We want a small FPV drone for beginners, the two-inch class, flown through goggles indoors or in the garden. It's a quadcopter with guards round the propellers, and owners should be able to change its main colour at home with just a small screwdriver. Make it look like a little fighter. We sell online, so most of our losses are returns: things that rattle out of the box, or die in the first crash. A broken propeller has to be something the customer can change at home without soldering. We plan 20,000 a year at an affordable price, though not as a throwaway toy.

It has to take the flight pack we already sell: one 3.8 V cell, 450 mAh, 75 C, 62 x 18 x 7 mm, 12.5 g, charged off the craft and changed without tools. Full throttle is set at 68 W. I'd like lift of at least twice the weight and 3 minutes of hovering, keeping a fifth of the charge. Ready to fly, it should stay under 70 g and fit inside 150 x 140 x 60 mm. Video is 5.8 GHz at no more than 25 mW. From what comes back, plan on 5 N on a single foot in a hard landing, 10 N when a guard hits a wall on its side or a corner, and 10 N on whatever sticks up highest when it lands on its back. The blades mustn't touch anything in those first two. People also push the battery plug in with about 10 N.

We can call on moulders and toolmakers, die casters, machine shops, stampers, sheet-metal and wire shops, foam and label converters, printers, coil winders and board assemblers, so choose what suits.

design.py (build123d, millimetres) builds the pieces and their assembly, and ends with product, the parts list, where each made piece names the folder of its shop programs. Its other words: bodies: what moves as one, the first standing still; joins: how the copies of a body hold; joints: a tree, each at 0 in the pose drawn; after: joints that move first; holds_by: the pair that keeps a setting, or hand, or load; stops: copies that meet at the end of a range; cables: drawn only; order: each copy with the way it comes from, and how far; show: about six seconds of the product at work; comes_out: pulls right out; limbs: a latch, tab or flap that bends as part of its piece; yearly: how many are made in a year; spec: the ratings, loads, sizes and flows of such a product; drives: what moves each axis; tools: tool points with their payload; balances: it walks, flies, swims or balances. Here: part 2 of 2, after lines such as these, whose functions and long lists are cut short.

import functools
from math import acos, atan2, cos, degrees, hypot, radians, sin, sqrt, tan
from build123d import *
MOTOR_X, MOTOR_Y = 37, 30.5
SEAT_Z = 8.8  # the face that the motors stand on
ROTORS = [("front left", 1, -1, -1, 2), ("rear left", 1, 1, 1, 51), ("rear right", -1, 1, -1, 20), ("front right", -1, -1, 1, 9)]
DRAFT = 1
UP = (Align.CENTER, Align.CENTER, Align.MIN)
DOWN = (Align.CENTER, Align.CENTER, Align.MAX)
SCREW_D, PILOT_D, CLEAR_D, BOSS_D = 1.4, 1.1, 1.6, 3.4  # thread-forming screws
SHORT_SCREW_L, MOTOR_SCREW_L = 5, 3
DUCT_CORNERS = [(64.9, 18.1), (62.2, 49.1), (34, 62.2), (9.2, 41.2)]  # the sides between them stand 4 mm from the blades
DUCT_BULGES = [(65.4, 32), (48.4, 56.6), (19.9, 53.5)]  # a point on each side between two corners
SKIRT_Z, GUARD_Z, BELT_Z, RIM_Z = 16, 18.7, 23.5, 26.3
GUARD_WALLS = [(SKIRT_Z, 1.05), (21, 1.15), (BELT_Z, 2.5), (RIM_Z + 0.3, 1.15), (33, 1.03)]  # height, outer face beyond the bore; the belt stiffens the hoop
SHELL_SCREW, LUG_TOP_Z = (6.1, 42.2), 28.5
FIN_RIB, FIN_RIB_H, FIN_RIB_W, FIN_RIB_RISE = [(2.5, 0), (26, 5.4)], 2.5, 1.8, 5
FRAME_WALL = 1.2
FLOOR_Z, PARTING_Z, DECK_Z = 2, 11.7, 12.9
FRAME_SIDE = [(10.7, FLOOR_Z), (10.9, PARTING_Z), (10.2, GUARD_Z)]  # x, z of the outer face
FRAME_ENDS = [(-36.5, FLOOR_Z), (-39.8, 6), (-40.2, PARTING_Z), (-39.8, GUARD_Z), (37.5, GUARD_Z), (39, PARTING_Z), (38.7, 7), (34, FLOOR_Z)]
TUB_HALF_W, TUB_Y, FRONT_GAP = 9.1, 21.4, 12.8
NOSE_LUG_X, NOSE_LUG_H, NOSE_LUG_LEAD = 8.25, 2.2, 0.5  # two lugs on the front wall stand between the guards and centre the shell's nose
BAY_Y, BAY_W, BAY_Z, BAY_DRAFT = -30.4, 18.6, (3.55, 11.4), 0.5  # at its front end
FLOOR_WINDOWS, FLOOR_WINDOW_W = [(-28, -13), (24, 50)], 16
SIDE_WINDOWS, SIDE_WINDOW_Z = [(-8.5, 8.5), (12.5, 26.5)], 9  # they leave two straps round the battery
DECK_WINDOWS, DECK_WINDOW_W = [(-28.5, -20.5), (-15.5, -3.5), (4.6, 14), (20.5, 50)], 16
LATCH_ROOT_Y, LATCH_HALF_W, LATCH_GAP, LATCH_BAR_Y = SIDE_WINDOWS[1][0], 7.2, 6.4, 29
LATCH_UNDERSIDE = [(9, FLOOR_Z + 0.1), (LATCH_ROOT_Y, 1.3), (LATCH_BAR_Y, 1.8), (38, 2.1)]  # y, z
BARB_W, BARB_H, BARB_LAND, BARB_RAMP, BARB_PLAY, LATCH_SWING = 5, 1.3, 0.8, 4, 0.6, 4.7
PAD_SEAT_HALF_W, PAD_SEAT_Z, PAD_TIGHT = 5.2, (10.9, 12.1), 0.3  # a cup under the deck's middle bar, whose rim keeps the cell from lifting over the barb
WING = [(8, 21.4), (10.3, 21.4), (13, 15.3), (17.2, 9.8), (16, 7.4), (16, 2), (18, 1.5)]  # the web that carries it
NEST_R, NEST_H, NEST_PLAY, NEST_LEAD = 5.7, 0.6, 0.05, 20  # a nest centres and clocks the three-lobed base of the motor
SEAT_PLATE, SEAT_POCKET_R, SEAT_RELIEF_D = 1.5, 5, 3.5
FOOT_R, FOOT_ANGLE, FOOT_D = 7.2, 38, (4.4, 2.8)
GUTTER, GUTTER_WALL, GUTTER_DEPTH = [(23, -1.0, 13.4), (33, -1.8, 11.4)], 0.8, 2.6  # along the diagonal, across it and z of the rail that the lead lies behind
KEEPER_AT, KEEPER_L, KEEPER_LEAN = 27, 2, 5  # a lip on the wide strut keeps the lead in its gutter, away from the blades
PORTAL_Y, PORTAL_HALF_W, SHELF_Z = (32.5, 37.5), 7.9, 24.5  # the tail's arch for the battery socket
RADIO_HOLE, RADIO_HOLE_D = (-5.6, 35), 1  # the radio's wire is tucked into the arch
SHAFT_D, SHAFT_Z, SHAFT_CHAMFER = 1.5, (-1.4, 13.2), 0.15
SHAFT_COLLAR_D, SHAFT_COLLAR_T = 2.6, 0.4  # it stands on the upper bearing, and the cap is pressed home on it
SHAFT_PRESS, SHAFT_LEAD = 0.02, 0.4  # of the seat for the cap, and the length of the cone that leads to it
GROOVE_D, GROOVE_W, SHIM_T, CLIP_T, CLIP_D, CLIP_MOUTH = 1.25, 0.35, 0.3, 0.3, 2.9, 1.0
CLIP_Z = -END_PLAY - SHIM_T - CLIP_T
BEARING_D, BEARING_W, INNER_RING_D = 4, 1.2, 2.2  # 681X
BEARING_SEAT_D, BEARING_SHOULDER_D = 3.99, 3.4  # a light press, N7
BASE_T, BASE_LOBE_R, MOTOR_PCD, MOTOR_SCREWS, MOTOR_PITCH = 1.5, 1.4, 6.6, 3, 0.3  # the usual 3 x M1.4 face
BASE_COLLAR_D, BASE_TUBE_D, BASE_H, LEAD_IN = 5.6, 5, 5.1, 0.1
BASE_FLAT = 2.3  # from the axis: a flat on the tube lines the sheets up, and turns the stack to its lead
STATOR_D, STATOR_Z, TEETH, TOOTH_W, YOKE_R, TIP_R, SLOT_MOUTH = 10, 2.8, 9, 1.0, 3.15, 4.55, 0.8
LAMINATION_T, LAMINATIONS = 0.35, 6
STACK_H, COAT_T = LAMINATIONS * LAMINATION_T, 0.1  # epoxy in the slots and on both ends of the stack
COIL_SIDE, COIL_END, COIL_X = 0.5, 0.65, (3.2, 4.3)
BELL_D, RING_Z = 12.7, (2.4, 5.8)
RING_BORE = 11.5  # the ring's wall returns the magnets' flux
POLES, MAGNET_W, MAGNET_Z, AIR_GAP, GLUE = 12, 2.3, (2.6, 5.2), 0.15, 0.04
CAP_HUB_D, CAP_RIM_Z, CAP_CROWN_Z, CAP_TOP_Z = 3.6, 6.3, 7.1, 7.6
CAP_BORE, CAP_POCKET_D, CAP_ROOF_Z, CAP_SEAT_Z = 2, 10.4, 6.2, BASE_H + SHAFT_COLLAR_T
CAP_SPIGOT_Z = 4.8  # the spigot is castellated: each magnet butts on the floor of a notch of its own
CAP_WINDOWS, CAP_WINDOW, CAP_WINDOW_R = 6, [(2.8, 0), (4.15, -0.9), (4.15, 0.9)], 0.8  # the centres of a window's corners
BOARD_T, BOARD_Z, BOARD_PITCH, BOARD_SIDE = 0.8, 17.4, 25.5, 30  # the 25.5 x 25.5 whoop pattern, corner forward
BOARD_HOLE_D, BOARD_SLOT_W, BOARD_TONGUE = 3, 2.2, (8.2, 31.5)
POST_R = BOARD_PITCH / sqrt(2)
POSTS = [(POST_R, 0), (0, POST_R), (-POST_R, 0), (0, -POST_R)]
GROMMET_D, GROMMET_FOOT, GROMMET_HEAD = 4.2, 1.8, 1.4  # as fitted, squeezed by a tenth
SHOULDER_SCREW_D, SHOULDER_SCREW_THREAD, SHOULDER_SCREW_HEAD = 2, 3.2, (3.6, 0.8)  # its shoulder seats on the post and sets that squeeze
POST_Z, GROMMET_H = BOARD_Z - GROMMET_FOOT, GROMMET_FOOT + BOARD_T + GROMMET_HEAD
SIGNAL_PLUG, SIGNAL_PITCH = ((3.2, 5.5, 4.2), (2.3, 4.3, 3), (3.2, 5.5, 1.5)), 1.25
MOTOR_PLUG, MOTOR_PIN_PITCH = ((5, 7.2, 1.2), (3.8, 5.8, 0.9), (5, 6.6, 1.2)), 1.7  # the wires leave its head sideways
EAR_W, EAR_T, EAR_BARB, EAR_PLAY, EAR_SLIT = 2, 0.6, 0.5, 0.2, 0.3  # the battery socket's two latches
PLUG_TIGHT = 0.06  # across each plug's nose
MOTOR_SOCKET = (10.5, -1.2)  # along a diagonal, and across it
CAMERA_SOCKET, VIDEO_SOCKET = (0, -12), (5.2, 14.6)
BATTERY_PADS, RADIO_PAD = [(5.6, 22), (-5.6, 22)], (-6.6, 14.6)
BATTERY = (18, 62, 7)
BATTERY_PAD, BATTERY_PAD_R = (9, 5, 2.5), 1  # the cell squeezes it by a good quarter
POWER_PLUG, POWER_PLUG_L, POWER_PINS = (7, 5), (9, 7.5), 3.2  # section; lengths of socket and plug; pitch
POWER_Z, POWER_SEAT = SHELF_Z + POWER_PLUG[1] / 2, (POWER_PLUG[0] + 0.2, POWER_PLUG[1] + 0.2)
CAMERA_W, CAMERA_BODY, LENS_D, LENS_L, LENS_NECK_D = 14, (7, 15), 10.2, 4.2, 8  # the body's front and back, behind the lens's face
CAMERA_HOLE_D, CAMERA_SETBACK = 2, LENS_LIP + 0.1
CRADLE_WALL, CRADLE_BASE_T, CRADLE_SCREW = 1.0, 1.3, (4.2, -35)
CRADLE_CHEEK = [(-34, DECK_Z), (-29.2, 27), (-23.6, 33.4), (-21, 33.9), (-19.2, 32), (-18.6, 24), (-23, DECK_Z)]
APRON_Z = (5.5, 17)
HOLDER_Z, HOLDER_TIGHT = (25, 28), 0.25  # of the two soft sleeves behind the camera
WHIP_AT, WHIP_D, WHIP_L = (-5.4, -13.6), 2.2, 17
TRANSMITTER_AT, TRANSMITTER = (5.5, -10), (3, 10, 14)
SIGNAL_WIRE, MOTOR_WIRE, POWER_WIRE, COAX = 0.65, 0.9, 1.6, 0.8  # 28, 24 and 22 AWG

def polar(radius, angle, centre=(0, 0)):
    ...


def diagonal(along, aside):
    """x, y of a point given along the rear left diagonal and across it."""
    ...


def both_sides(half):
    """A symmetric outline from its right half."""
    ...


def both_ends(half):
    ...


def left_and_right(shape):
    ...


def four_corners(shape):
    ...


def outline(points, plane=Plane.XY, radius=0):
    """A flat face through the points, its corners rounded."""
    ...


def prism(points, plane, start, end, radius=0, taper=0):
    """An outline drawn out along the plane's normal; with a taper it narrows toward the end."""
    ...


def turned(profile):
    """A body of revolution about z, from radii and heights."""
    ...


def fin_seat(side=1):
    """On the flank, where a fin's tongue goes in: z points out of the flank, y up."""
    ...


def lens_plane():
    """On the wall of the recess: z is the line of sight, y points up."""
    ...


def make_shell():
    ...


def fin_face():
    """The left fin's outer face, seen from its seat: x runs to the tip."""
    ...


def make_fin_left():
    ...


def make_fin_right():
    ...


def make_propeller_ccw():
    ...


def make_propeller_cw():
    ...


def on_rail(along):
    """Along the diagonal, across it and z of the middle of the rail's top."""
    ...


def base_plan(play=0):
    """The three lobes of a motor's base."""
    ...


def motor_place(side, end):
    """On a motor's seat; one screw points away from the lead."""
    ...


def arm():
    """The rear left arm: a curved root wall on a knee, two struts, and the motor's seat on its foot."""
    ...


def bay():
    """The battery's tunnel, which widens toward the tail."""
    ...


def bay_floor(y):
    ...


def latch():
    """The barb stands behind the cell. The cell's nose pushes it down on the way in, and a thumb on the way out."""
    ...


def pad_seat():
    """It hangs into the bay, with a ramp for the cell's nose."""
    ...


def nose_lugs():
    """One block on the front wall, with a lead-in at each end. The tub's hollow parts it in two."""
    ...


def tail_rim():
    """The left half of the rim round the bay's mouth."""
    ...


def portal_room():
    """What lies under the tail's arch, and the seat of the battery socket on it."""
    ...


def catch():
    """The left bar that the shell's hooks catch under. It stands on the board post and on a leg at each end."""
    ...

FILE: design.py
@functools.cache
def make_frame():
    front = FRAME_ENDS[2][0]
    with BuildPart() as frame:
        # the tub
        add(prism(both_sides(FRAME_SIDE), Plane.XZ, -50, 50))
        add(prism(FRAME_ENDS, Plane.YZ, -20, 20), mode=Mode.INTERSECT)
        add(nose_lugs())
        tub = [(FRONT_GAP / 2, -50), (FRONT_GAP / 2, front + 1.5), (TUB_HALF_W, front + 1.5), (TUB_HALF_W, -TUB_Y + 0.8), (20, -TUB_Y + 0.8),
               (20, TUB_Y - 0.8), (TUB_HALF_W, TUB_Y - 0.8), (TUB_HALF_W, PORTAL_Y[0] - 0.2)]
        add(prism(both_sides(tub), Plane.XY, DECK_Z, GUARD_Z + NOSE_LUG_H + 1, taper=-DRAFT), mode=Mode.SUBTRACT)
        nose = [(FRONT_GAP / 2, -50), (FRONT_GAP / 2, front + 1.6), (BAY_W / 2 + 0.3, front + 1.6), (BAY_W / 2 + 0.3, BAY_Y - FRAME_WALL)]
        add(prism(both_sides(nose), Plane.XY, PARTING_Z, 0, taper=-DRAFT), mode=Mode.SUBTRACT)
        add(left_and_right(tail_rim()))
        # wings, arms, board posts and the catches for the shell
        add(left_and_right(prism(both_ends(WING), Plane.XY, PARTING_Z, DECK_Z)))
        add(four_corners(arm()))
        with BuildSketch(Plane.XY.offset(PARTING_Z)):
            with Locations(*POSTS):
                Circle(BOSS_D / 2 + 0.2)
        extrude(amount=POST_Z - PARTING_Z, taper=DRAFT)
        add(left_and_right(catch()))
        with BuildSketch(Plane.XY.offset(PARTING_Z)):
            with Locations(*both_sides([CRADLE_SCREW])):
                Circle(BOSS_D / 2)
        extrude(amount=-2.8)
        # the tail's arch, with a shelf for the shell's lugs and a sleeve for the battery socket
        sleeve = POWER_SEAT[0] / 2 + 1
        arch = [(FRAME_SIDE[2][0], GUARD_Z - 0.01), (PORTAL_HALF_W + 0.1, GUARD_Z - 0.01), (PORTAL_HALF_W, SHELF_Z), (sleeve + 0.1, SHELF_Z), (sleeve, SHELF_Z + POWER_SEAT[1] + 1)]
        with BuildPart():
            add(prism(both_sides([(9, DECK_Z), *arch]), Plane.XZ, -PORTAL_Y[0] + 1, -PORTAL_Y[1] - 1))
            lean, ends = (POWER_Z - DECK_Z) * tan(radians(BAY_DRAFT + 0.1)), (PORTAL_Y[0], PORTAL_Y[1] - 0.1)
            drafted = [(ends[0] - lean, DECK_Z), (ends[1] + lean, DECK_Z), (ends[1] - lean, 2 * POWER_Z - DECK_Z), (ends[0] + lean, 2 * POWER_Z - DECK_Z)]
            add(prism(drafted, Plane.YZ, -20, 20), mode=Mode.INTERSECT)
        shelf = [(PORTAL_HALF_W - 0.1, PORTAL_Y[1] - 1), (PORTAL_HALF_W - 0.1, SHELL_SCREW[1] + 1.8), (sleeve - 0.3, SHELL_SCREW[1] + 1.8), (sleeve - 1.5, PORTAL_Y[1] + 2)]
        add(prism(both_sides(shelf), Plane.XY, SHELF_Z - FRAME_WALL, SHELF_Z))
        add([bay(), *portal_room()], mode=Mode.SUBTRACT)
        # windows and holes
        for windows, width, start, end in ((FLOOR_WINDOWS, FLOOR_WINDOW_W, 0, BAY_Z[0] + 1), (DECK_WINDOWS, DECK_WINDOW_W, DECK_Z + 0.5, BAY_Z[1] - 1)):
            for first, last in windows:
                extrude(outline(both_sides([(width / 2, first), (width / 2, last)]), Plane.XY.offset(start), radius=1.8), amount=end - start, mode=Mode.SUBTRACT)
        for first, last in SIDE_WINDOWS:
            add(prism([(first - 0.2, -3), (last + 0.2, -3), (last - 1, SIDE_WINDOW_Z), (first + 1, SIDE_WINDOW_Z)], Plane.YZ, -12, 12, radius=1.5), mode=Mode.SUBTRACT)
        notch = [(PAD_SEAT_HALF_W + 0.5, BAY_Y - FRAME_WALL - 1), (PAD_SEAT_HALF_W + 0.5, BAY_Y + 4)]
        add(prism(both_sides(notch), Plane.XY, BAY_Z[1] - 0.1, 0, taper=-DRAFT), mode=Mode.SUBTRACT)
        add([latch(), pad_seat()])
        with BuildSketch(Plane.XY.offset(PAD_SEAT_Z[1])):
            RectangleRounded(BATTERY_PAD[0] - PAD_TIGHT, BATTERY_PAD[1] - PAD_TIGHT, BATTERY_PAD_R)
        extrude(amount=-BATTERY_PAD[2], mode=Mode.SUBTRACT)
        with Locations(*((x, y, POST_Z) for x, y in POSTS), *((x, y, DECK_Z) for x, y in both_sides([CRADLE_SCREW]))):
            Cone(PILOT_D / 2 - 0.04, PILOT_D / 2 + 0.02, 5, align=DOWN, mode=Mode.SUBTRACT)
        with Locations(*((x, y, SHELF_Z) for x, y in both_sides([SHELL_SCREW]))):
            Cylinder(CLEAR_D / 2, 2, align=DOWN, mode=Mode.SUBTRACT)
        with Locations((*RADIO_HOLE, SHELF_Z)):
            Cylinder(RADIO_HOLE_D / 2, 2, align=DOWN, mode=Mode.SUBTRACT)
    return frame.part


# ================================================================ motor
def base_profile():
    """Radii and heights of the base's turned form: flange, collar under the stator, and a tube with two bearing seats."""
    seat, shoulder, tube, rim = BEARING_SEAT_D / 2, BEARING_SHOULDER_D / 2, BASE_TUBE_D / 2, MOTOR_PCD / 2 + BASE_LOBE_R + 0.05
    return [(seat + LEAD_IN, 0), (rim, 0), (rim, BASE_T), (BASE_COLLAR_D / 2, BASE_T), (BASE_COLLAR_D / 2, STATOR_Z), (tube, STATOR_Z), (tube, BASE_H - LEAD_IN),
            (tube - LEAD_IN, BASE_H), (seat + LEAD_IN, BASE_H), (seat, BASE_H - LEAD_IN), (seat, BASE_H - BEARING_W), (shoulder, BASE_H - BEARING_W),
            (shoulder, BEARING_W), (seat, BEARING_W), (seat, LEAD_IN)]


def make_motor_base():
    with BuildPart() as base:
        add(turned(base_profile()))
        extrude(base_plan(), amount=BASE_H, mode=Mode.INTERSECT)
        with Locations((BASE_FLAT, 0, STATOR_Z)):
            Box(1, BASE_TUBE_D, BASE_H, align=(Align.MIN, Align.CENTER, Align.MIN), mode=Mode.SUBTRACT)
        with Locations((0, 0, BASE_T)), PolarLocations(MOTOR_PCD / 2, MOTOR_SCREWS):
            Cylinder(SCREW_D / 2, BASE_T, align=DOWN, mode=Mode.SUBTRACT)
    return base.part


def slot_outline():
    """The slot between two teeth of the stator, about +x."""
    half = 180 / TEETH
    flank = [Vector(sqrt(r * r - TOOTH_W**2 / 4), -TOOTH_W / 2).rotate(Axis.Z, half) for r in (YOKE_R, TIP_R)]
    points = [(flank[0].X, flank[0].Y), (flank[1].X, flank[1].Y), (TIP_R, SLOT_MOUTH / 2), (STATOR_D / 2 + 0.6, SLOT_MOUTH / 2)]
    return both_ends(points)


def stator_plan(coat=0):
    """Teeth and yoke; a coat narrows the slots."""
    slot = outline(slot_outline())
    with BuildSketch() as plan:
        Circle(STATOR_D / 2)
        with PolarLocations(0, TEETH, start_angle=180 / TEETH):
            add(Face(slot.outer_wire().offset_2d(-coat)) if coat else slot, mode=Mode.SUBTRACT)
    return plan.sketch


def make_lamination():
    with BuildPart() as lamination:
        extrude(stator_plan(), amount=LAMINATION_T)
        with BuildSketch():
            Circle((BASE_TUBE_D + GLUE) / 2)
            split(bisect_by=Plane.YZ.offset(BASE_FLAT + GLUE / 2), keep=Keep.BOTTOM)
        extrude(amount=LAMINATION_T, mode=Mode.SUBTRACT)
    return lamination.part


def make_stator_coat():
    """The bore, the collar's seat and the teeth's tips stay bare; z = 0 is the underside of the stack."""
    with BuildPart() as coat:
        extrude(Plane.XY.offset(-COAT_T) * stator_plan(COAT_T), amount=STACK_H + 2 * COAT_T)
        extrude(stator_plan(), amount=STACK_H, mode=Mode.SUBTRACT)
        Cylinder(BASE_COLLAR_D / 2 + COAT_T, 3 * STACK_H, mode=Mode.SUBTRACT)
    return coat.part


def make_winding():
    """Nine coils on the coated teeth, and the wires that link them; z = 0 is the underside of the stack."""
    wide, high = TOOTH_W + 2 * COAT_T, STACK_H + 2 * COAT_T
    with BuildPart() as coil:
        with BuildSketch(Plane.YZ.offset(COIL_X[0])):
            with Locations((0, STACK_H / 2)):
                RectangleRounded(wide + 2 * COIL_SIDE, high + 2 * COIL_END, COIL_END)
                Rectangle(wide, high, mode=Mode.SUBTRACT)
        extrude(amount=COIL_X[1] - COIL_X[0])
    with BuildPart() as winding:
        with PolarLocations(0, TEETH):
            add(coil.part)
        add(turned([(YOKE_R + 0.3, -0.6), (YOKE_R + 0.7, -0.6), (YOKE_R + 0.7, -0.25), (YOKE_R + 0.3, -0.25)]))
    return winding.part


def make_flux_ring():
    with BuildPart() as ring:
        Cylinder(BELL_D / 2, RING_Z[1] - RING_Z[0], align=UP)
        Hole(RING_BORE / 2)
    return ring.part


def make_magnet():
    with BuildPart() as magnet:
        with BuildSketch():
            Circle((RING_BORE - GLUE) / 2)
            Circle(STATOR_D / 2 + AIR_GAP, mode=Mode.SUBTRACT)
            Rectangle(BELL_D, MAGNET_W, align=(Align.MIN, Align.CENTER), mode=Mode.INTERSECT)
        extrude(amount=MAGNET_Z[1] - MAGNET_Z[0])
    return magnet.part


def cap_profile():
    """Radii and heights of the bell's cap: a seat on the shaft's collar, a spigot in the flux ring, a crown and a hub."""
    bore, hub, pocket, spigot = CAP_BORE / 2, CAP_HUB_D / 2, CAP_POCKET_D / 2, (RING_BORE - GLUE) / 2
    return [(bore, CAP_SEAT_Z + LEAD_IN), (bore + LEAD_IN, CAP_SEAT_Z), (hub, CAP_SEAT_Z), (hub, CAP_ROOF_Z), (pocket, CAP_ROOF_Z), (pocket, CAP_SPIGOT_Z),
            (spigot - LEAD_IN, CAP_SPIGOT_Z), (spigot, CAP_SPIGOT_Z + LEAD_IN), (spigot, RING_Z[1]), (BELL_D / 2, RING_Z[1]),
            (BELL_D / 2, CAP_RIM_Z), (pocket, CAP_CROWN_Z - 0.2), (hub + 0.5, CAP_CROWN_Z), (hub, CAP_TOP_Z), (bore, CAP_TOP_Z)]


def make_bell_cap():
    with BuildPart() as cap:
        add(turned(cap_profile()))
        with BuildSketch():
            with PolarLocations(CAP_POCKET_D / 2, POLES):
                Rectangle(2, MAGNET_W + GLUE)
        extrude(amount=MAGNET_Z[1], mode=Mode.SUBTRACT)
        with BuildSketch():
            with PolarLocations(0, CAP_WINDOWS):
                add(offset(outline(CAP_WINDOW), CAP_WINDOW_R, mode=Mode.PRIVATE))
        extrude(amount=CAP_TOP_Z, mode=Mode.SUBTRACT)
    return cap.part


def shaft_profile(stock=0):
    """Radii and heights: journal, collar, the cap's seat and the propeller's end; with stock for grinding on the first and the third."""
    (low, high), r, end = SHAFT_Z, SHAFT_D / 2, SHAFT_D / 2 - SHAFT_CHAMFER
    collar, seat = SHAFT_COLLAR_D / 2, (CAP_BORE + SHAFT_PRESS) / 2 + stock
    return [(0, low), (end, low), (r + stock, low + SHAFT_CHAMFER + stock), (r + stock, BASE_H - stock), (collar, BASE_H - stock), (collar, CAP_SEAT_Z), (seat, CAP_SEAT_Z),
            (seat, CAP_TOP_Z - SHAFT_LEAD), (r, CAP_TOP_Z), (r, high - SHAFT_CHAMFER), (end, high), (0, high)]


def make_shaft():
    with BuildPart() as shaft:
        add(turned(shaft_profile()))
        add(turned([(GROOVE_D / 2, CLIP_Z), (SHAFT_D, CLIP_Z), (SHAFT_D, CLIP_Z + GROOVE_W), (GROOVE_D / 2, CLIP_Z + GROOVE_W)]), mode=Mode.SUBTRACT)
    return shaft.part


def ring(bore, outside, high):
    with BuildPart() as body:
        Cylinder(outside / 2, high, align=UP)
        Hole(bore / 2)
    return body.part


def make_bearing_outer():
    """The outer ring, with the balls and their cage."""
    cage, land, edge = INNER_RING_D / 2 + 0.03, BEARING_SHOULDER_D / 2 - 0.1, BEARING_D / 2
    return turned([(cage, 0.15), (land, 0.15), (land, 0), (edge, 0), (edge, BEARING_W), (land, BEARING_W), (land, BEARING_W - 0.15), (cage, BEARING_W - 0.15)])


def make_bearing_inner():
    return ring(SHAFT_D, INNER_RING_D, BEARING_W)


def make_shim():
    return ring(SHAFT_D + 0.05, CLIP_D + 0.1, SHIM_T)


def make_clip():
    with BuildPart() as clip:
        with BuildSketch():
            Circle(CLIP_D / 2)
            Circle(GROOVE_D / 2, mode=Mode.SUBTRACT)
            add(outline(both_ends([(0, CLIP_MOUTH / 2), (GROOVE_D / 2, CLIP_MOUTH / 2), (CLIP_D / 2, 0.85)])), mode=Mode.SUBTRACT)
        extrude(amount=CLIP_T)
    return clip.part


# ================================================================ electrics
def board_plan():
    """A square, corner forward, with a tongue to the tail; three corners are slotted for their grommets."""
    corner, (half, end) = BOARD_SIDE / sqrt(2), BOARD_TONGUE
    horn = POST_R + 1.2
    with BuildSketch() as plan:
        add(outline(both_sides([(corner - horn, -horn), (horn, horn - corner), (horn, corner - horn), (half, corner - half), (half, end)])))
        fillet([v for v in plan.vertices() if abs(abs(v.X) - half) < 0.01], 1)
        with Locations(*POSTS):
            Circle(BOARD_HOLE_D / 2, mode=Mode.SUBTRACT)
        with PolarLocations(POST_R + 1.5, 3, start_angle=180, angular_range=270):
            Rectangle(3, BOARD_SLOT_W, mode=Mode.SUBTRACT)
    return plan.sketch


def make_main_board():
    with BuildPart() as board:
        extrude(board_plan(), amount=BOARD_T)
    return board.part


def make_grommet():
    """z = 0 on the post."""
    bore, neck, out, top = SHOULDER_SCREW_D / 2, BOARD_HOLE_D / 2, GROMMET_D / 2, GROMMET_FOOT + BOARD_T
    return turned([(bore, 0), (out - 0.4, 0), (out, 0.5), (out, GROMMET_FOOT), (neck, GROMMET_FOOT), (neck, top), (out, top), (out, top + 0.4),
                   (out - 0.3, top + GROMMET_HEAD), (bore, top + GROMMET_HEAD)])


def plug_nose(sizes, tight=0):
    """The nose of a three-pin plug, which two cut corners key; z = 0 is the board."""
    (_, _, top), (long, wide, deep), _ = sizes
    x, y = long / 2, (wide + tight) / 2
    return prism(both_ends([(-x, y), (x - 0.6, y), (x, y - 0.6)]), Plane.XY, top - deep, top)


def make_socket(sizes):
    with BuildPart() as socket:
        Box(*sizes[0], align=UP)
        add(plug_nose(sizes), mode=Mode.SUBTRACT)
        chamfer(socket.faces().sort_by(Axis.Z)[-1].inner_wires()[0].edges(), 0.2)
    return socket.part


def make_plug(sizes):
    with BuildPart() as plug:
        add(plug_nose(sizes, PLUG_TIGHT))
        with Locations((0, 0, sizes[0][2])):
            Box(*sizes[2], align=UP)
    return plug.part


def power_nose(start, end, tight=0):
    wide, high = (POWER_PLUG[0] + tight) / 2 - 0.7, POWER_PLUG[1] / 2 - 0.7
    return prism([(-wide, -high), (wide, -high), (wide, high - 1), (wide - 1, high), (-wide, high)], Plane.XZ, -start, -end)


def make_battery_socket():
    """Its flange bears on the front of the arch at y = 0, and two sprung ears behind the arch take the plug's push. The mouth faces +y."""
    (wide, high), long = POWER_PLUG, POWER_PLUG_L[0] - 1
    with BuildPart() as socket:
        Box(wide, long, high, align=(Align.CENTER, Align.MIN, Align.CENTER))
        Box(wide + 1.2, 1, high + 1.2, align=(Align.CENTER, Align.MAX, Align.CENTER))
        add(power_nose(long - 5, long), mode=Mode.SUBTRACT)
        side, root, behind = wide / 2, 0.4, PORTAL_Y[1] - PORTAL_Y[0] + EAR_PLAY
        free = [(side - EAR_T - EAR_BARB, root), (side + 1, root), (side + 1, long), (side - EAR_T - EAR_BARB, long)]
        add(left_and_right(prism(free, Plane.XY, -EAR_W / 2 - EAR_SLIT, EAR_W / 2 + EAR_SLIT)), mode=Mode.SUBTRACT)
        ear = [(side - EAR_T, root), (side, root), (side, behind), (side + EAR_BARB, behind), (side, behind + 2), (side - EAR_T, behind + 2)]
        add(left_and_right(prism(ear, Plane.XY, -EAR_W / 2, EAR_W / 2)))
    return socket.part


def make_battery_plug():
    """y = 0 on the socket's mouth."""
    with BuildPart() as plug:
        Box(POWER_PLUG[0], POWER_PLUG_L[1], POWER_PLUG[1], align=(Align.CENTER, Align.MIN, Align.CENTER))
        fillet(plug.edges().filter_by(Axis.Y), 0.8)
        add(power_nose(-5, 0, PLUG_TIGHT))
    return plug.part


def make_battery():
    """Its origin is the middle of its lower front edge."""
    with BuildPart() as cell:
        Box(*BATTERY, align=(Align.CENTER, Align.MIN, Align.MIN))
        fillet(cell.edges().filter_by(Axis.Y), 1.5)
        chamfer(cell.faces().sort_by(Axis.Y)[0].edges(), 1)
    return cell.part


def make_battery_pad():
    with BuildPart() as pad:
        with BuildSketch():
            RectangleRounded(*BATTERY_PAD[:2], BATTERY_PAD_R)
        extrude(amount=BATTERY_PAD[2])
    return pad.part


def camera_plane():
    """On the face of the lens."""
    return lens_plane().offset(-CAMERA_SETBACK)


def make_camera():
    """The 14 mm nano camera; z = 0 is the face of its lens."""
    front, back = CAMERA_BODY
    with BuildPart() as camera:
        with BuildSketch(Plane.XY.offset(-back)) as body:
            Rectangle(CAMERA_W, CAMERA_W)
            chamfer(body.vertices(), 2)
        extrude(amount=back - front)
        lens = LENS_D / 2
        add(turned([(0, -front), (LENS_NECK_D / 2, -front), (LENS_NECK_D / 2, -LENS_L), (lens, -LENS_L), (lens, -0.3), (lens - 0.3, 0), (lens - 1, 0), (lens - 1.3, -0.4), (0, -0.4)]))
        with BuildSketch(Plane.XZ):
            with BuildLine():
                RadiusArc((0, 0.5), (lens - 1.4, -0.4), 8)
                Polyline((lens - 1.4, -0.4), (0, -0.4), (0, 0.5))
            make_face()
        revolve(axis=Axis.Z)
        for side in (1, -1):
            with Locations(Plane((side * CAMERA_W / 2, 0, -(front + back) / 2), z_dir=(side, 0, 0))):
                Hole(CAMERA_HOLE_D / 2, 2)
    return camera.part


def cradle_seat():
    """y, z round the trough that the camera lies in."""
    (front, back), low, t = CAMERA_BODY, -CAMERA_W / 2, CRADLE_BASE_T
    local = [(low + 1.5, -front + t), (low - t, -front + t), (low - t, -back - t), (low + 1.5, -back - t), (low + 1.5, -back - 0.3), (low, -back), (low, -front), (low + 1.5, -front + 0.3)]
    return [tuple(camera_plane().from_local_coords((0, up, ahead)))[1:] for up, ahead in local]


def make_cradle():
    inner, outer, front = CAMERA_W / 2, CAMERA_W / 2 + CRADLE_WALL, FRAME_ENDS[2][0]
    gap = FRONT_GAP / 2 - 0.2
    with BuildPart() as cradle:
        # base, and the apron that closes the frame's front
        base = [(gap, front - 1), (gap, front + 1.8), (outer, front + 1.8), (outer, CRADLE_CHEEK[1][0] - 1.5)]
        add(prism(both_sides(base), Plane.XY, DECK_Z, DECK_Z + CRADLE_BASE_T))
        apron = both_sides([(gap - 1.5, APRON_Z[0]), (gap, APRON_Z[0] + 2), (gap, APRON_Z[1])])
        add(prism(apron, Plane.XZ, -front + 0.1, -front + 1.2))
        # cheeks and trough; a nub on each cheek clicks into the camera's side
        add(left_and_right(prism(CRADLE_CHEEK, Plane.YZ, inner, outer)))
        add(prism(cradle_seat(), Plane.YZ, -inner - 0.5, inner + 0.5))
        for side in (1, -1):
            at = camera_plane().from_local_coords((side * inner, 0, -sum(CAMERA_BODY) / 2))
            with Locations(Plane(at, z_dir=(-side, 0, 0))):
                Cone(CAMERA_HOLE_D / 2 - 0.05, CAMERA_HOLE_D / 2 - 0.4, 0.5, align=UP)
        # a yoke behind the camera, with a sleeve for the video transmitter and one for its antenna
        with BuildSketch(Plane.XY.offset(HOLDER_Z[0])):
            thick, long, _ = TRANSMITTER
            root, bar = CRADLE_CHEEK[4][0] - 1, TRANSMITTER_AT[1] - long / 2 - CRADLE_WALL
            add(outline(both_sides([(inner - 1, bar), (inner + 0.15, bar - 1.5), (inner + 0.15, root), (outer, root), (outer, bar + CRADLE_WALL)])))
            with Locations(TRANSMITTER_AT):
                RectangleRounded(thick + 2 * CRADLE_WALL, long + 2 * CRADLE_WALL, CRADLE_WALL)
                Rectangle(thick - HOLDER_TIGHT, long, mode=Mode.SUBTRACT)
            with Locations(WHIP_AT):
                Circle(WHIP_D / 2 + CRADLE_WALL)
                Circle((WHIP_D - HOLDER_TIGHT) / 2, mode=Mode.SUBTRACT)
        extrude(amount=HOLDER_Z[1] - HOLDER_Z[0])
        with Locations((*TRANSMITTER_AT, HOLDER_Z[0])):  # the strap that the transmitter stands on
            Box(thick + 2 * CRADLE_WALL, 2, CRADLE_WALL, align=DOWN)
        with Locations(*((x, y, DECK_Z) for x, y in both_sides([CRADLE_SCREW]))):
            Cylinder(CLEAR_D / 2, CRADLE_BASE_T, align=UP, mode=Mode.SUBTRACT)
    return cradle.part


def make_transmitter():
    """A shielded module in its shrink sleeve, standing on end."""
    with BuildPart() as module:
        Box(*TRANSMITTER, align=UP)
        chamfer(module.faces().sort_by(Axis.Z)[0].edges(), 0.4)
    return module.part


def make_video_antenna():
    with BuildPart() as whip:
        Cylinder(WHIP_D / 2, WHIP_L, align=UP)
        fillet(whip.edges().filter_by(GeomType.CIRCLE), 0.5)
    return whip.part


def screw(length, head_d, head_h, point, shoulder=0):
    """A pan head screw with a cross recess; its origin is under the head."""
    r, step = SCREW_D / 2, SHOULDER_SCREW_D / 2
    neck = [(r, -shoulder), (step, -shoulder), (step, 0)] if shoulder else [(r, 0)]
    with BuildPart() as body:
        add(turned([(0, -length), (r - point[0], -length), (r, point[1] - length), *neck, (head_d / 2, 0), (head_d / 2, 0.6 * head_h), (0.35 * head_d, head_h), (0, head_h)]))
        with Locations((0, 0, head_h)), PolarLocations(0, 2, angular_range=180):
            Box(SCREW_D, 0.35, 0.55 * head_h, align=DOWN, mode=Mode.SUBTRACT)
    return body.part


def make_motor_screw():
    return screw(MOTOR_SCREW_L, 2.5, 0.8, (0.15, 0.15))


def make_board_screw():
    return screw(GROMMET_H + SHOULDER_SCREW_THREAD, *SHOULDER_SCREW_HEAD, (0.2, 0.4), GROMMET_H)


def make_short_screw():
    return screw(SHORT_SCREW_L, 2.7, 1.16, (0.55, 1.1))


# ================================================================ places
FLIP = Rot(180, 0, 0)
MOTORS = [motor_place(side, end) for _, side, end, _, _ in ROTORS]
BELLS = [Pos(side * MOTOR_X, end * MOTOR_Y, SEAT_Z) * Rot(0, 0, angle) for _, side, end, _, angle in ROTORS]
MOTOR_HOLES = [polar(MOTOR_PCD / 2, k * 360 / MOTOR_SCREWS) for k in range(MOTOR_SCREWS)]
BEARING_LEVELS = (0, BASE_H - BEARING_W)
POWER_MOUTH_Y = PORTAL_Y[0] + POWER_PLUG_L[0] - 1
BATTERY_PLACE = Pos(0, BAY_Y, BAY_Z[0]) * Rot(-BAY_DRAFT, 0, 0)


def socket_place(side, end):
    """A motor's socket, at the board's edge."""
    x, y = diagonal(*MOTOR_SOCKET)
    return Plane((side * x, end * y, BOARD_Z + BOARD_T), x_dir=(side, end, 0), z_dir=(0, 0, 1)).location


MOTOR_SOCKETS = [socket_place(side, end) for _, side, end, _, _ in ROTORS]
SIGNAL_SOCKETS = [Pos(*at, BOARD_Z + BOARD_T) * Rot(0, 0, 90) for at in (CAMERA_SOCKET, VIDEO_SOCKET)]
TRANSMITTER_PLACE, WHIP_PLACE = Pos(*TRANSMITTER_AT, HOLDER_Z[0]), Pos(*WHIP_AT, HOLDER_Z[0] - 0.5)

if __name__ == "__main__":
    base, lamination, coat, winding, shaft, cap, flux_ring, magnet = (make() for make in (
        make_motor_base, make_lamination, make_stator_coat, make_winding, make_shaft, make_bell_cap, make_flux_ring, make_magnet))
    outer, inner, shim, clip, grommet = (make() for make in (make_bearing_outer, make_bearing_inner, make_shim, make_clip, make_grommet))
    socket, plug, motor_socket, motor_plug = (make(sizes) for sizes in (SIGNAL_PLUG, MOTOR_PLUG) for make in (make_socket, make_plug))
    motor_screw, board_screw, short_screw = make_motor_screw(), make_board_screw(), make_short_screw()
    clockwise, anticlockwise = make_propeller_cw(), make_propeller_ccw()
    on_cap = Pos(0, 0, CAP_TOP_Z)

    assembly = Compound(children=[
        Pos() * make_frame(),  # Frame-1
        Pos() * make_shell(),  # Shell-1
        fin_seat(1).location * make_fin_left(),  # Fin left-1
        fin_seat(-1).location * make_fin_right(),  # Fin right-1
        *[at * on_cap * clockwise for at in BELLS[0::2]],  # Propeller CW
        *[at * on_cap * anticlockwise for at in BELLS[1::2]],  # Propeller CCW
        *[at * base for at in MOTORS],  # Motor base
        *[at * Pos(0, 0, STATOR_Z + k * LAMINATION_T) * lamination for at in MOTORS for k in range(LAMINATIONS)],  # Stator lamination
        *[at * Pos(0, 0, STATOR_Z) * coat for at in MOTORS],  # Stator coat
        *[at * Pos(0, 0, STATOR_Z) * winding for at in MOTORS],  # Motor winding
        *[at * Pos(0, 0, z) * outer for at in MOTORS for z in BEARING_LEVELS],  # Bearing outer ring
        *[at * Pos(0, 0, z) * inner for at in BELLS for z in BEARING_LEVELS],  # Bearing inner ring
        *[at * shaft for at in BELLS],  # Motor shaft
        *[at * cap for at in BELLS],  # Bell cap
        *[at * Pos(0, 0, RING_Z[0]) * flux_ring for at in BELLS],  # Flux ring
        *[at * Pos(0, 0, MAGNET_Z[0]) * Rot(0, 0, k * 360 / POLES) * magnet for at in BELLS for k in range(POLES)],  # Rotor magnet
        *[at * Pos(0, 0, CLIP_Z + CLIP_T) * shim for at in BELLS],  # Shim
        *[at * Pos(0, 0, CLIP_Z) * clip for at in BELLS],  # Shaft clip
        *[at * Pos(x, y, -SEAT_PLATE) * FLIP * motor_screw for at in MOTORS for x, y in MOTOR_HOLES],  # Motor screw
        Pos(0, 0, BOARD_Z) * make_main_board(),  # Main board-1
        *[Pos(x, y, POST_Z) * grommet for x, y in POSTS],  # Grommet
        *[Pos(x, y, POST_Z + GROMMET_H) * board_screw for x, y in POSTS],  # Board screw
        *[at * motor_socket for at in MOTOR_SOCKETS],  # Motor socket
        *[at * motor_plug for at in MOTOR_SOCKETS],  # Motor plug
        *[at * socket for at in SIGNAL_SOCKETS],  # Socket
        *[at * plug for at in SIGNAL_SOCKETS],  # Plug
        Pos() * make_cradle(),  # Camera cradle-1
        camera_plane().location * make_camera(),  # Camera-1
        TRANSMITTER_PLACE * make_transmitter(),  # Video transmitter-1
        WHIP_PLACE * make_video_antenna(),  # Video antenna-1
        *[Pos(x, y, DECK_Z + CRADLE_BASE_T) * short_screw for x, y in both_sides([CRADLE_SCREW])],  # Short screw
        *[Pos(x, y, SHELF_Z - FRAME_WALL) * FLIP * short_screw for x, y in both_sides([SHELL_SCREW])],  # Short screw
        Pos(0, PORTAL_Y[0], POWER_Z) * make_battery_socket(),  # Battery socket-1
        Pos(0, POWER_MOUTH_Y, POWER_Z) * make_battery_plug(),  # Battery plug-1
        BATTERY_PLACE * make_battery(),  # Battery-1
        Pos(0, 0, PAD_SEAT_Z[1] - BATTERY_PAD[2]) * make_battery_pad(),  # Battery pad-1
    ])

# ================================================================ product
MOTOR_NUMBERS = range(1, len(ROTORS) + 1)
PROPELLERS = ["Propeller CW-1", "Propeller CCW-1", "Propeller CW-2", "Propeller CCW-2"]
SOCKETS, PLUGS = ([*(f"Motor {piece.lower()}-{n}" for n in MOTOR_NUMBERS), f"{piece}-1", f"{piece}-2"] for piece in ("Socket", "Plug"))
KV, PEAK_AMPS, RATED_AMPS, TOP_RPM = 18000, 4.5, 2.5, 40000
TORQUE_PER_AMP = 9.55 / KV


def of_motor(piece, count, motor):
    """The copies of a piece that belong to one motor."""
    return [f"{piece}-{(motor - 1) * count + k + 1}" for k in range(count)]


def put(copies, way, travel):
    return {"put": copies if isinstance(copies, list) else [copies], "from": list(way), "travel": travel}


def way_of(place, local):
    return tuple(Vector(*local).transform(Matrix(place.wrapped.Transformation()), is_direction=True))


def point_of(place, local):
    return tuple((place * Pos(*local)).position)


ABOVE, BELOW, BEHIND = (0, 0, 1), (0, 0, -1), (0, 1, 0)


def motor_steps(n):
    """Stator, bell and the two together, each built aside. The sheets are stacked on a mandrel with the tube's flat; the glued bell is balanced with a dab of putty."""
    lower, upper = ([f"Bearing {ring} ring-{2 * n - 1 + k}" for ring in ("outer", "inner")] for k in (0, 1))
    stator = [*(put(sheet, ABOVE, 5) for sheet in of_motor("Stator lamination", LAMINATIONS, n)),
              {"put": [f"Stator coat-{n}"], "in_place": "poured"}, {"put": [f"Motor winding-{n}"], "in_place": "wound"}]
    bell = [put(f"Bell cap-{n}", ABOVE, 10), put(f"Motor shaft-{n}", BELOW, 12), put(f"Flux ring-{n}", BELOW, 5), put(of_motor("Rotor magnet", POLES, n), BELOW, 5)]
    motor = [put(f"Motor base-{n}", ABOVE, 10), put(lower, BELOW, 4), put(upper, ABOVE, 4), put(f"@stator {n}", ABOVE, 6), put(f"@bell {n}", ABOVE, 12),
             put(f"Shim-{n}", BELOW, 3), put(f"Shaft clip-{n}", way_of(BELLS[n - 1], (-1, 0, 0)), 5)]
    return [{"group": f"stator {n}", "steps": stator}, {"group": f"bell {n}", "steps": bell}, {"group": f"motor {n}", "steps": motor}]


def motor_joins(n):
    sheets = of_motor("Stator lamination", LAMINATIONS, n)
    return [*([sheet, below, "glue"] for sheet, below in zip(sheets, [f"Motor base-{n}", *sheets])),  # the stack is bonded, and glued on the tube as one
            [f"Stator coat-{n}", sheets[-1], "glue"], [f"Motor winding-{n}", f"Stator coat-{n}", "tie"],
            *([ring, f"Motor base-{n}", "press"] for ring in of_motor("Bearing outer ring", 2, n)),
            *([ring, f"Motor shaft-{n}", "press"] for ring in of_motor("Bearing inner ring", 2, n)),  # a push fit, so the bell comes out once the clip is off
            [f"Motor shaft-{n}", f"Bell cap-{n}", "press"], [f"Flux ring-{n}", f"Bell cap-{n}", "glue"],
            *([pole, f"Flux ring-{n}", "glue"] for pole in of_motor("Rotor magnet", POLES, n)),
            [f"Shaft clip-{n}", f"Motor shaft-{n}", "snap"], [PROPELLERS[n - 1], f"Motor shaft-{n}", "press"]]


def cable(d, finish, *points, ends_on="frame"):
    bodies = ["frame"] * (len(points) - 1) + [ends_on]
    return {"d": d, "finish": finish, "through": [[body, list(at), list(Vector(*way).normalized())] for body, (at, way) in zip(bodies, points)]}


def motor_wire(side, end, k):
    """One of three wires: flat out of the plug, upright through the slot and down the gutter under the keeper, flat again under the bell."""
    def at(along, aside, z, way=(1, 0, 0)):
        (x, y), (u, v) = diagonal(along, aside), diagonal(*way[:2])
        return (side * x, end * y, z), (side * u, end * v, way[2])

    def stacked(along, aside, z, way):
        up = Vector(-way[2], way[0]).normalized() * apart
        return at(along + up.X, aside + up.X * way[1], z + up.Y, way)

    (middle, aside), ((_, _, high), _, head) = MOTOR_SOCKET, MOTOR_PLUG
    apart = k * (MOTOR_WIRE + 0.1)
    stator = motor_place(side, end)
    flat = side * end * (1.2 * apart + 0.9)  # between the two struts
    down_gutter = [stacked(along, rail - GUTTER_WALL / 2 - MOTOR_WIRE / 2 - 0.1, z - below, (1, -0.08, fall))
                   for (along, rail, z), below, fall in zip((on_rail(KEEPER_AT - KEEPER_L / 4), GUTTER[1]), (1.1, 0.3), (-0.2, -0.1))]
    under_bell = [((-BELL_D / 2 - 0.3, flat, (NEST_H + RING_Z[0]) / 2 + 0.1), (1, 0, 0)), ((-4.2, flat, STATOR_Z - COIL_END - 0.3), (1, 0, 0.4))]
    return cable(MOTOR_WIRE, "black rubber", at(middle + head[0] / 2, aside + k * MOTOR_PIN_PITCH, BOARD_Z + BOARD_T + high + head[2] / 2),
                 stacked(19.5, aside, 18.1, (1, -0.2, -0.7)), *down_gutter, *((point_of(stator, p), way_of(stator, way)) for p, way in under_bell))


def signal_wires(k, colour):
    """Camera to board, and board to transmitter."""
    back, top = camera_plane().location, SIGNAL_PLUG[0][2] + SIGNAL_PLUG[2][2]
    camera_plug, video_plug = (point_of(plug, (0, -k * SIGNAL_PITCH, top)) for plug in SIGNAL_SOCKETS)
    return [cable(SIGNAL_WIRE, colour, (point_of(back, (k * SIGNAL_PITCH, 0, -CAMERA_BODY[1])), way_of(back, (0, 0, -1))), (camera_plug, BELOW)),
            cable(SIGNAL_WIRE, colour, (video_plug, ABOVE), (point_of(TRANSMITTER_PLACE, (0, TRANSMITTER[1] / 2, TRANSMITTER[2] / 2 + k * SIGNAL_PITCH)), (0, -1, 0)))]


def power_wires(pad, colour):
    """Board to socket, and plug to cell."""
    x, top = POWER_PINS / 2 * (1 if pad[0] > 0 else -1), BOARD_Z + BOARD_T
    plug_end, cell_end = POWER_MOUTH_Y + POWER_PLUG_L[1], point_of(BATTERY_PLACE, (x, BATTERY[1], BATTERY[2] / 2))
    return [cable(POWER_WIRE, colour, ((*pad, top), ABOVE), ((x, PORTAL_Y[0] - 1, POWER_Z), BEHIND)),
            cable(POWER_WIRE, colour, ((x, plug_end, POWER_Z), BEHIND), ((x, plug_end + 5.5, POWER_Z - 6.5), BELOW), ((x, plug_end - 6, cell_end[2] + 0.5), (0, -1, -0.15)), (cell_end, (0, -1, 0)), ends_on="battery")]


RED, CREAM = "#cf2028 plastic", "#ebe2c0 plastic"
BEARING = "ball bearing 681X 1.5x4x1.2"
MOTOR = "brushless motor 1002 18000 rpm/V 4.2 V 19 W"

product = {
    "name": "Stargazer FPV quadcopter",
    "yearly": 20000,
    "pieces": {
        "Frame": {"folder": "frame", "material": "PP", "finish": RED},
        "Shell": {"folder": "shell", "material": "ABS", "finish": CREAM},
        "Fin left": {"folder": "fin_left", "material": "ABS", "finish": RED},
        "Fin right": {"folder": "fin_right", "material": "ABS", "finish": RED},
        "Propeller CW": {"folder": "propeller_cw", "material": "PA6", "finish": "#55575c plastic"},
        "Propeller CCW": {"folder": "propeller_ccw", "material": "PA6", "finish": "#55575c plastic"},
        "Motor base": {"folder": "motor_base", "material": "aluminium 6061-T6", "finish": "black anodised",
                       "threads": [{"male": False, "d": SCREW_D, "pitch": MOTOR_PITCH, "from": [*at, 0], "to": [*at, BASE_T]} for at in MOTOR_HOLES]},
        "Stator lamination": {"folder": "stator_lamination", "material": "electrical steel M270-35A", "finish": "steel"},
        "Bell cap": {"folder": "bell_cap", "material": "aluminium 6061-T6", "finish": "black anodised"},
        "Flux ring": {"folder": "flux_ring", "material": "mild steel S235", "finish": "blackened steel"},
        "Motor shaft": {"folder": "motor_shaft", "material": "stainless steel 420", "finish": "steel"},
        "Main board": {"folder": "main_board", "material": "FR4", "finish": "black plastic"},
        "Camera cradle": {"folder": "camera_cradle", "material": "TPU", "finish": "black plastic"},
        "Battery pad": {"folder": "battery_pad", "material": "foam", "finish": "black rubber"},
        "Motor winding": {"bought": f"enamelled copper wire 0.2, wound as the three phases of a {MOTOR}", "material": "copper", "finish": "copper", "grams": 0.3},
        "Stator coat": {"bought": f"epoxy insulating resin for stators, {COAT_T} thick", "finish": "#3f7f5a plastic", "grams": 0.02},
        "Rotor magnet": {"bought": f"arc magnet N52H, {RING_BORE} x 10.3 x 2.6, {MAGNET_W} wide", "finish": "nickel", "grams": 0.026},
        "Bearing outer ring": {"bought": BEARING, "finish": "steel", "grams": 0.06},
        "Bearing inner ring": {"bought": BEARING, "finish": "steel", "grams": 0.02},
        "Shim": {"bought": "shim washer 1.5 x 3 x 0.3", "material": "brass C260", "finish": "brass"},
        "Shaft clip": {"bought": "C-clip for a 1.5 motor shaft, groove 1.25 x 0.35", "material": "spring steel", "finish": "blackened steel"},
        "Motor screw": {"bought": f"pan head screw M1.4x{MOTOR_SCREW_L}, cross recess, with locking patch", "finish": "blackened steel",
                        "threads": [{"male": True, "d": SCREW_D, "pitch": MOTOR_PITCH, "from": [0, 0, 0], "to": [0, 0, -MOTOR_SCREW_L]}]},
        "Board screw": {"bought": "thread-forming shoulder screw 1.4 x 3.2, shoulder 2 x 4, cross recess", "finish": "blackened steel",
                        "threads": [{"male": True, "d": SCREW_D, "pitch": -0.45, "from": [0, 0, -GROMMET_H], "to": [0, 0, -GROMMET_H - SHOULDER_SCREW_THREAD]}]},
        "Short screw": {"bought": f"TAPPING 1.4x{SHORT_SCREW_L}", "finish": "blackened steel"},
        "Grommet": {"bought": "flight board damper grommet, bore 2, for a 3 mm hole", "material": "silicone", "finish": "#3060c0 rubber", "grams": 0.04},
        "Motor socket": {"bought": "low board socket for power, 3 pins at 1.7, 5 A a contact, mated from above", "material": "PA6", "finish": "black plastic", "grams": 0.08},
        "Motor plug": {"bought": "low crimp plug for power, 3 pins at 1.7, 5 A a contact, for 24 AWG", "material": "PA6", "finish": "white plastic", "grams": 0.05},
        "Socket": {"bought": "board socket, 3 pins at 1.25, upright", "material": "PA6", "finish": "white plastic", "grams": 0.1},
        "Plug": {"bought": "crimp plug, 3 pins at 1.25", "material": "PA6", "finish": "white plastic", "grams": 0.05},
        "Camera": {"bought": "nano FPV camera 14 mm, 5 V 0.5 W", "finish": "black plastic", "grams": 2},
        "Video transmitter": {"bought": "nano 5.8 GHz video transmitter module 25 mW, 5 V 1 W, with U.FL jack", "finish": "black plastic", "grams": 0.6},
        "Video antenna": {"bought": "5.8 GHz whip antenna with U.FL lead", "finish": "black plastic", "grams": 0.3},
        "Battery socket": {"bought": "keyed two-pin battery socket 20 A, snap-in", "material": "PA6", "finish": "black plastic", "grams": 0.5},
        "Battery plug": {"bought": "keyed two-pin battery plug 20 A", "material": "PA6", "finish": "black plastic", "grams": 0.5},
        "Battery": {"bought": "lithium polymer flight cell 3.8 V 450 mAh 75 C", "finish": "#2a2a30 plastic", "grams": 12.5},
    },
    "bodies": {
        "frame": ["Frame-1"],
        "battery": ["Battery-1"],
        **{f"{name} rotor": [PROPELLERS[n - 1], *(f"{piece}-{n}" for piece in ("Motor shaft", "Bell cap", "Flux ring", "Shim", "Shaft clip")),
                             *of_motor("Rotor magnet", POLES, n), *of_motor("Bearing inner ring", 2, n)] for n, (name, *_) in zip(MOTOR_NUMBERS, ROTORS)},
    },
    "joints": [
        *({"name": name, "type": "hinge", "on": "frame", "moves": f"{name} rotor", "at": [side * MOTOR_X, end * MOTOR_Y, SEAT_Z + BASE_H / 2], "axis": [0, 0, sense]}
          for name, side, end, sense, _ in ROTORS),
        {"name": "battery", "type": "slide", "on": "frame", "moves": "battery", "at": list(point_of(BATTERY_PLACE, (0, BATTERY[1] / 2, BATTERY[2] / 2))),
         "axis": list(way_of(BATTERY_PLACE, BEHIND)), "range": [0, 75], "comes_out": True, "after": {"latch": LATCH_SWING}, "holds_by": ["Battery-1", "Battery pad-1"]},
    ],
    "limbs": [{"name": "latch", "of": "Frame-1", "box": [[-LATCH_HALF_W - 0.5, LATCH_ROOT_Y + 0.5, 0], [LATCH_HALF_W + 0.5, LATCH_UNDERSIDE[-1][0] + 1, BAY_Z[0] + BARB_H]],
               "at": [0, LATCH_ROOT_Y + 0.5, (LATCH_UNDERSIDE[1][1] + bay_floor(LATCH_ROOT_Y)) / 2], "axis": [-1, 0, 0], "range": [0, LATCH_SWING]}],
    "stops": [{"joint": "battery", "at": 0, "between": ["Battery-1", "Frame-1"]}],
    # The speed is the motor's at peak torque. The blades take that torque near 31,000 rpm and lift about 40 g, 2.7 times the weight in all.
    "drives": [{"joint": name, "by": [f"Motor winding-{n}", of_motor("Rotor magnet", POLES, n)[0]], "rated": round(RATED_AMPS * TORQUE_PER_AMP, 4),
                "peak": round(PEAK_AMPS * TORQUE_PER_AMP, 4), "speed": TOP_RPM * 6} for n, (name, *_) in zip(MOTOR_NUMBERS, ROTORS)],
    "tools": [{"on": "Camera-1", "at": list(camera_plane().origin), "payload_kg": 0}],
    "balances": True,
    "joins": [
        *(join for n in MOTOR_NUMBERS for join in motor_joins(n)),
        *([socket, "Main board-1", "solder"] for socket in SOCKETS),
        *([plug, socket, "press"] for plug, socket in zip(PLUGS, SOCKETS)),  # held by their contacts and a friction lock, and pulled by hand
        ["Fin left-1", "Shell-1", "glue"], ["Fin right-1", "Shell-1", "glue"], ["Shell-1", "Frame-1", "snap"],
        ["Camera-1", "Camera cradle-1", "snap"], ["Video transmitter-1", "Camera cradle-1", "press"], ["Video antenna-1", "Camera cradle-1", "press"],
        ["Battery socket-1", "Frame-1", "snap"], ["Battery pad-1", "Frame-1", "press"],
        ["Battery plug-1", "Battery socket-1", "press"],  # held by its contacts; it is pulled first and leaves with the battery
    ],
    # Supply rails and what they feed
    #   cell, 3.0 under load to 4.35 V: plug, socket and two 22 AWG wires to the main board, which senses volts and amperes
    #     a 30 A transistor in the minus lead, ahead of all below: with the motors stopped it opens at 3.5 V, and only unplugging resets it
    #     four three-phase bridges of 12 A transistors with their own controllers: Motor socket-1 to -4 (5 A a contact), three 24 AWG wires to each motor
    #     5 V from a step-up converter behind a 1.5 A fuse, which holds down to a cell of 2.7 V, 0.45 A in all:
    #       Socket-1, supply, ground and video from the camera, 0.1 A
    #       Socket-2, supply, ground and video to the transmitter, 0.2 A; coaxial lead from there to the whip
    #       3.3 V for flight controller, gyroscope, on-screen display, status light and radio, 0.15 A: wire antenna to the tail
    #       (its regulator takes USB on the bench, and the cell itself if the fuse blows)
    # With the cell's sag, a motor takes 2 A in hover, 4.5 A at full throttle and 5.3 A on a fresh cell, which is 4.3 A r.m.s. in a contact.
    # No bridge has a shunt of its own: the flight controller holds the sum to 18 A by the shunt in the cell's lead,
    # and a bridge that finds its motor stalled, at 10 A, switches off.
    # It is a swap pack, charged off the craft: USB feeds the logic for setting up, and no current from it reaches the cell.
    # The motors have no brake or encoder: the bridges brake them and read the idle phase. Disarming or a lost link stops them; the plug isolates all.
    "cables": [
        *(motor_wire(side, end, k) for _, side, end, _, _ in ROTORS for k in (-1, 0, 1)),
        *(wire for k, colour in ((1, "red rubber"), (0, "black rubber"), (-1, "yellow rubber")) for wire in signal_wires(k, colour)),  # 5 V, ground, video
        *(wire for pad, colour in zip(BATTERY_PADS, ("red rubber", "black rubber")) for wire in power_wires(pad, colour)),
        cable(COAX, "black rubber", (point_of(TRANSMITTER_PLACE, (-TRANSMITTER[0] / 2, 3, 6)), (-1, 0, 0)), ((-2.5, -6, 25.5), (-0.5, -0.1, -1)),
              (point_of(WHIP_PLACE, (0, 3.3, -3.3)), (-0.1, -1, 0)), (point_of(WHIP_PLACE, (0, 0, 0)), ABOVE)),
        cable(SIGNAL_WIRE, "white rubber", ((*RADIO_PAD, BOARD_Z + BOARD_T), ABOVE), ((-6.2, 24, 29.5), BEHIND), ((*RADIO_HOLE, SHELF_Z + 0.5), BELOW), ((*RADIO_HOLE, SHELF_Z - 2.5), BELOW)),
    ],
    "order": [
        *(step for n in MOTOR_NUMBERS for step in motor_steps(n)),
        {"group": "board", "steps": [
            put("Main board-1", ABOVE, 10), put(SOCKETS, ABOVE, 6),
            *(put(f"Grommet-{n}", way, 6) for n, way in enumerate([(1, 0, 0), ABOVE, (-1, 0, 0), (0, -1, 0)], 1))]},
        {"group": "canopy", "steps": [put("Shell-1", ABOVE, 10), put("Fin left-1", (1, 0, 0), 8), put("Fin right-1", (-1, 0, 0), 8)]},
        put("Frame-1", ABOVE, 10), put("Battery pad-1", BELOW, 15),
        *(step for n in MOTOR_NUMBERS for step in (put(f"@motor {n}", ABOVE, 15), put(of_motor("Motor screw", MOTOR_SCREWS, n), BELOW, 10))),
        put("@board", ABOVE, 20), put([f"Board screw-{k + 1}" for k in range(len(POSTS))], ABOVE, 12), put("Battery socket-1", (0, -1, 0), 10),
        put(PLUGS[:len(ROTORS)], ABOVE, 10),
        put("Camera cradle-1", ABOVE, 25), put(["Short screw-1", "Short screw-2"], ABOVE, 25),
        put("Camera-1", camera_plane().y_dir, 15), put(PLUGS[len(ROTORS):], ABOVE, 25), put(["Video transmitter-1", "Video antenna-1"], ABOVE, 20),
        put("@canopy", ABOVE, 40), put(["Short screw-3", "Short screw-4"], BELOW, 25),
        put(PROPELLERS, ABOVE, 15),  # each shaft's foot stands on an anvil meanwhile, which spares the bearings
        put("Battery-1", way_of(BATTERY_PLACE, BEHIND), 75), put("Battery plug-1", BEHIND, 10),
    ],
    "show": [
        {"light": True, "seconds": 0.5},
        {"move": {name: 720 for name, *_ in ROTORS}, "seconds": 1.5},  # arm and spin up
        {"move": {name: 2880 for name, *_ in ROTORS}, "seconds": 2, "steady": True},  # hover
        {"move": {name: 4320 + 360 * end for name, _, end, _, _ in ROTORS}, "seconds": 1, "steady": True},  # the rear pair runs faster: nose down
        {"move": {name: 5760 + 360 * (end + sense) for name, _, end, sense, _ in ROTORS}, "seconds": 1, "steady": True},  # one sense runs faster: yaw
    ],
    "spec": {"grams": 60, "size": [136, 129, 51], "volts": 3.8, "watts": 68, "loads": [
        {"on": "Frame-1", "newtons": 5, "way": [0, 0, 1], "at": [*polar(FOOT_R, FOOT_ANGLE, (MOTOR_X, MOTOR_Y)), 0]},  # one foot's share of a landing at 35 times the weight
        {"on": "Shell-1", "newtons": 10, "way": [-0.8, -0.6, 0], "at": [*DUCT_CORNERS[1], BELT_Z]},  # a guard meets a wall with its corner
        {"on": "Shell-1", "newtons": 10, "way": [-1, 0, 0], "at": [DUCT_BULGES[0][0] + GUARD_WALLS[2][1], DUCT_BULGES[0][1], BELT_Z]},  # and with its side
        {"on": "Fin left-1", "newtons": 10, "way": [0, 0, -1], "at": list(point_of(fin_seat().location * fin_face().location, (*FIN_RIB[1], 0)))},  # a landing on its back
        {"on": "Battery plug-1", "newtons": 10, "way": [0, -1, 0], "at": [0, POWER_MOUTH_Y, POWER_Z]}]},
}
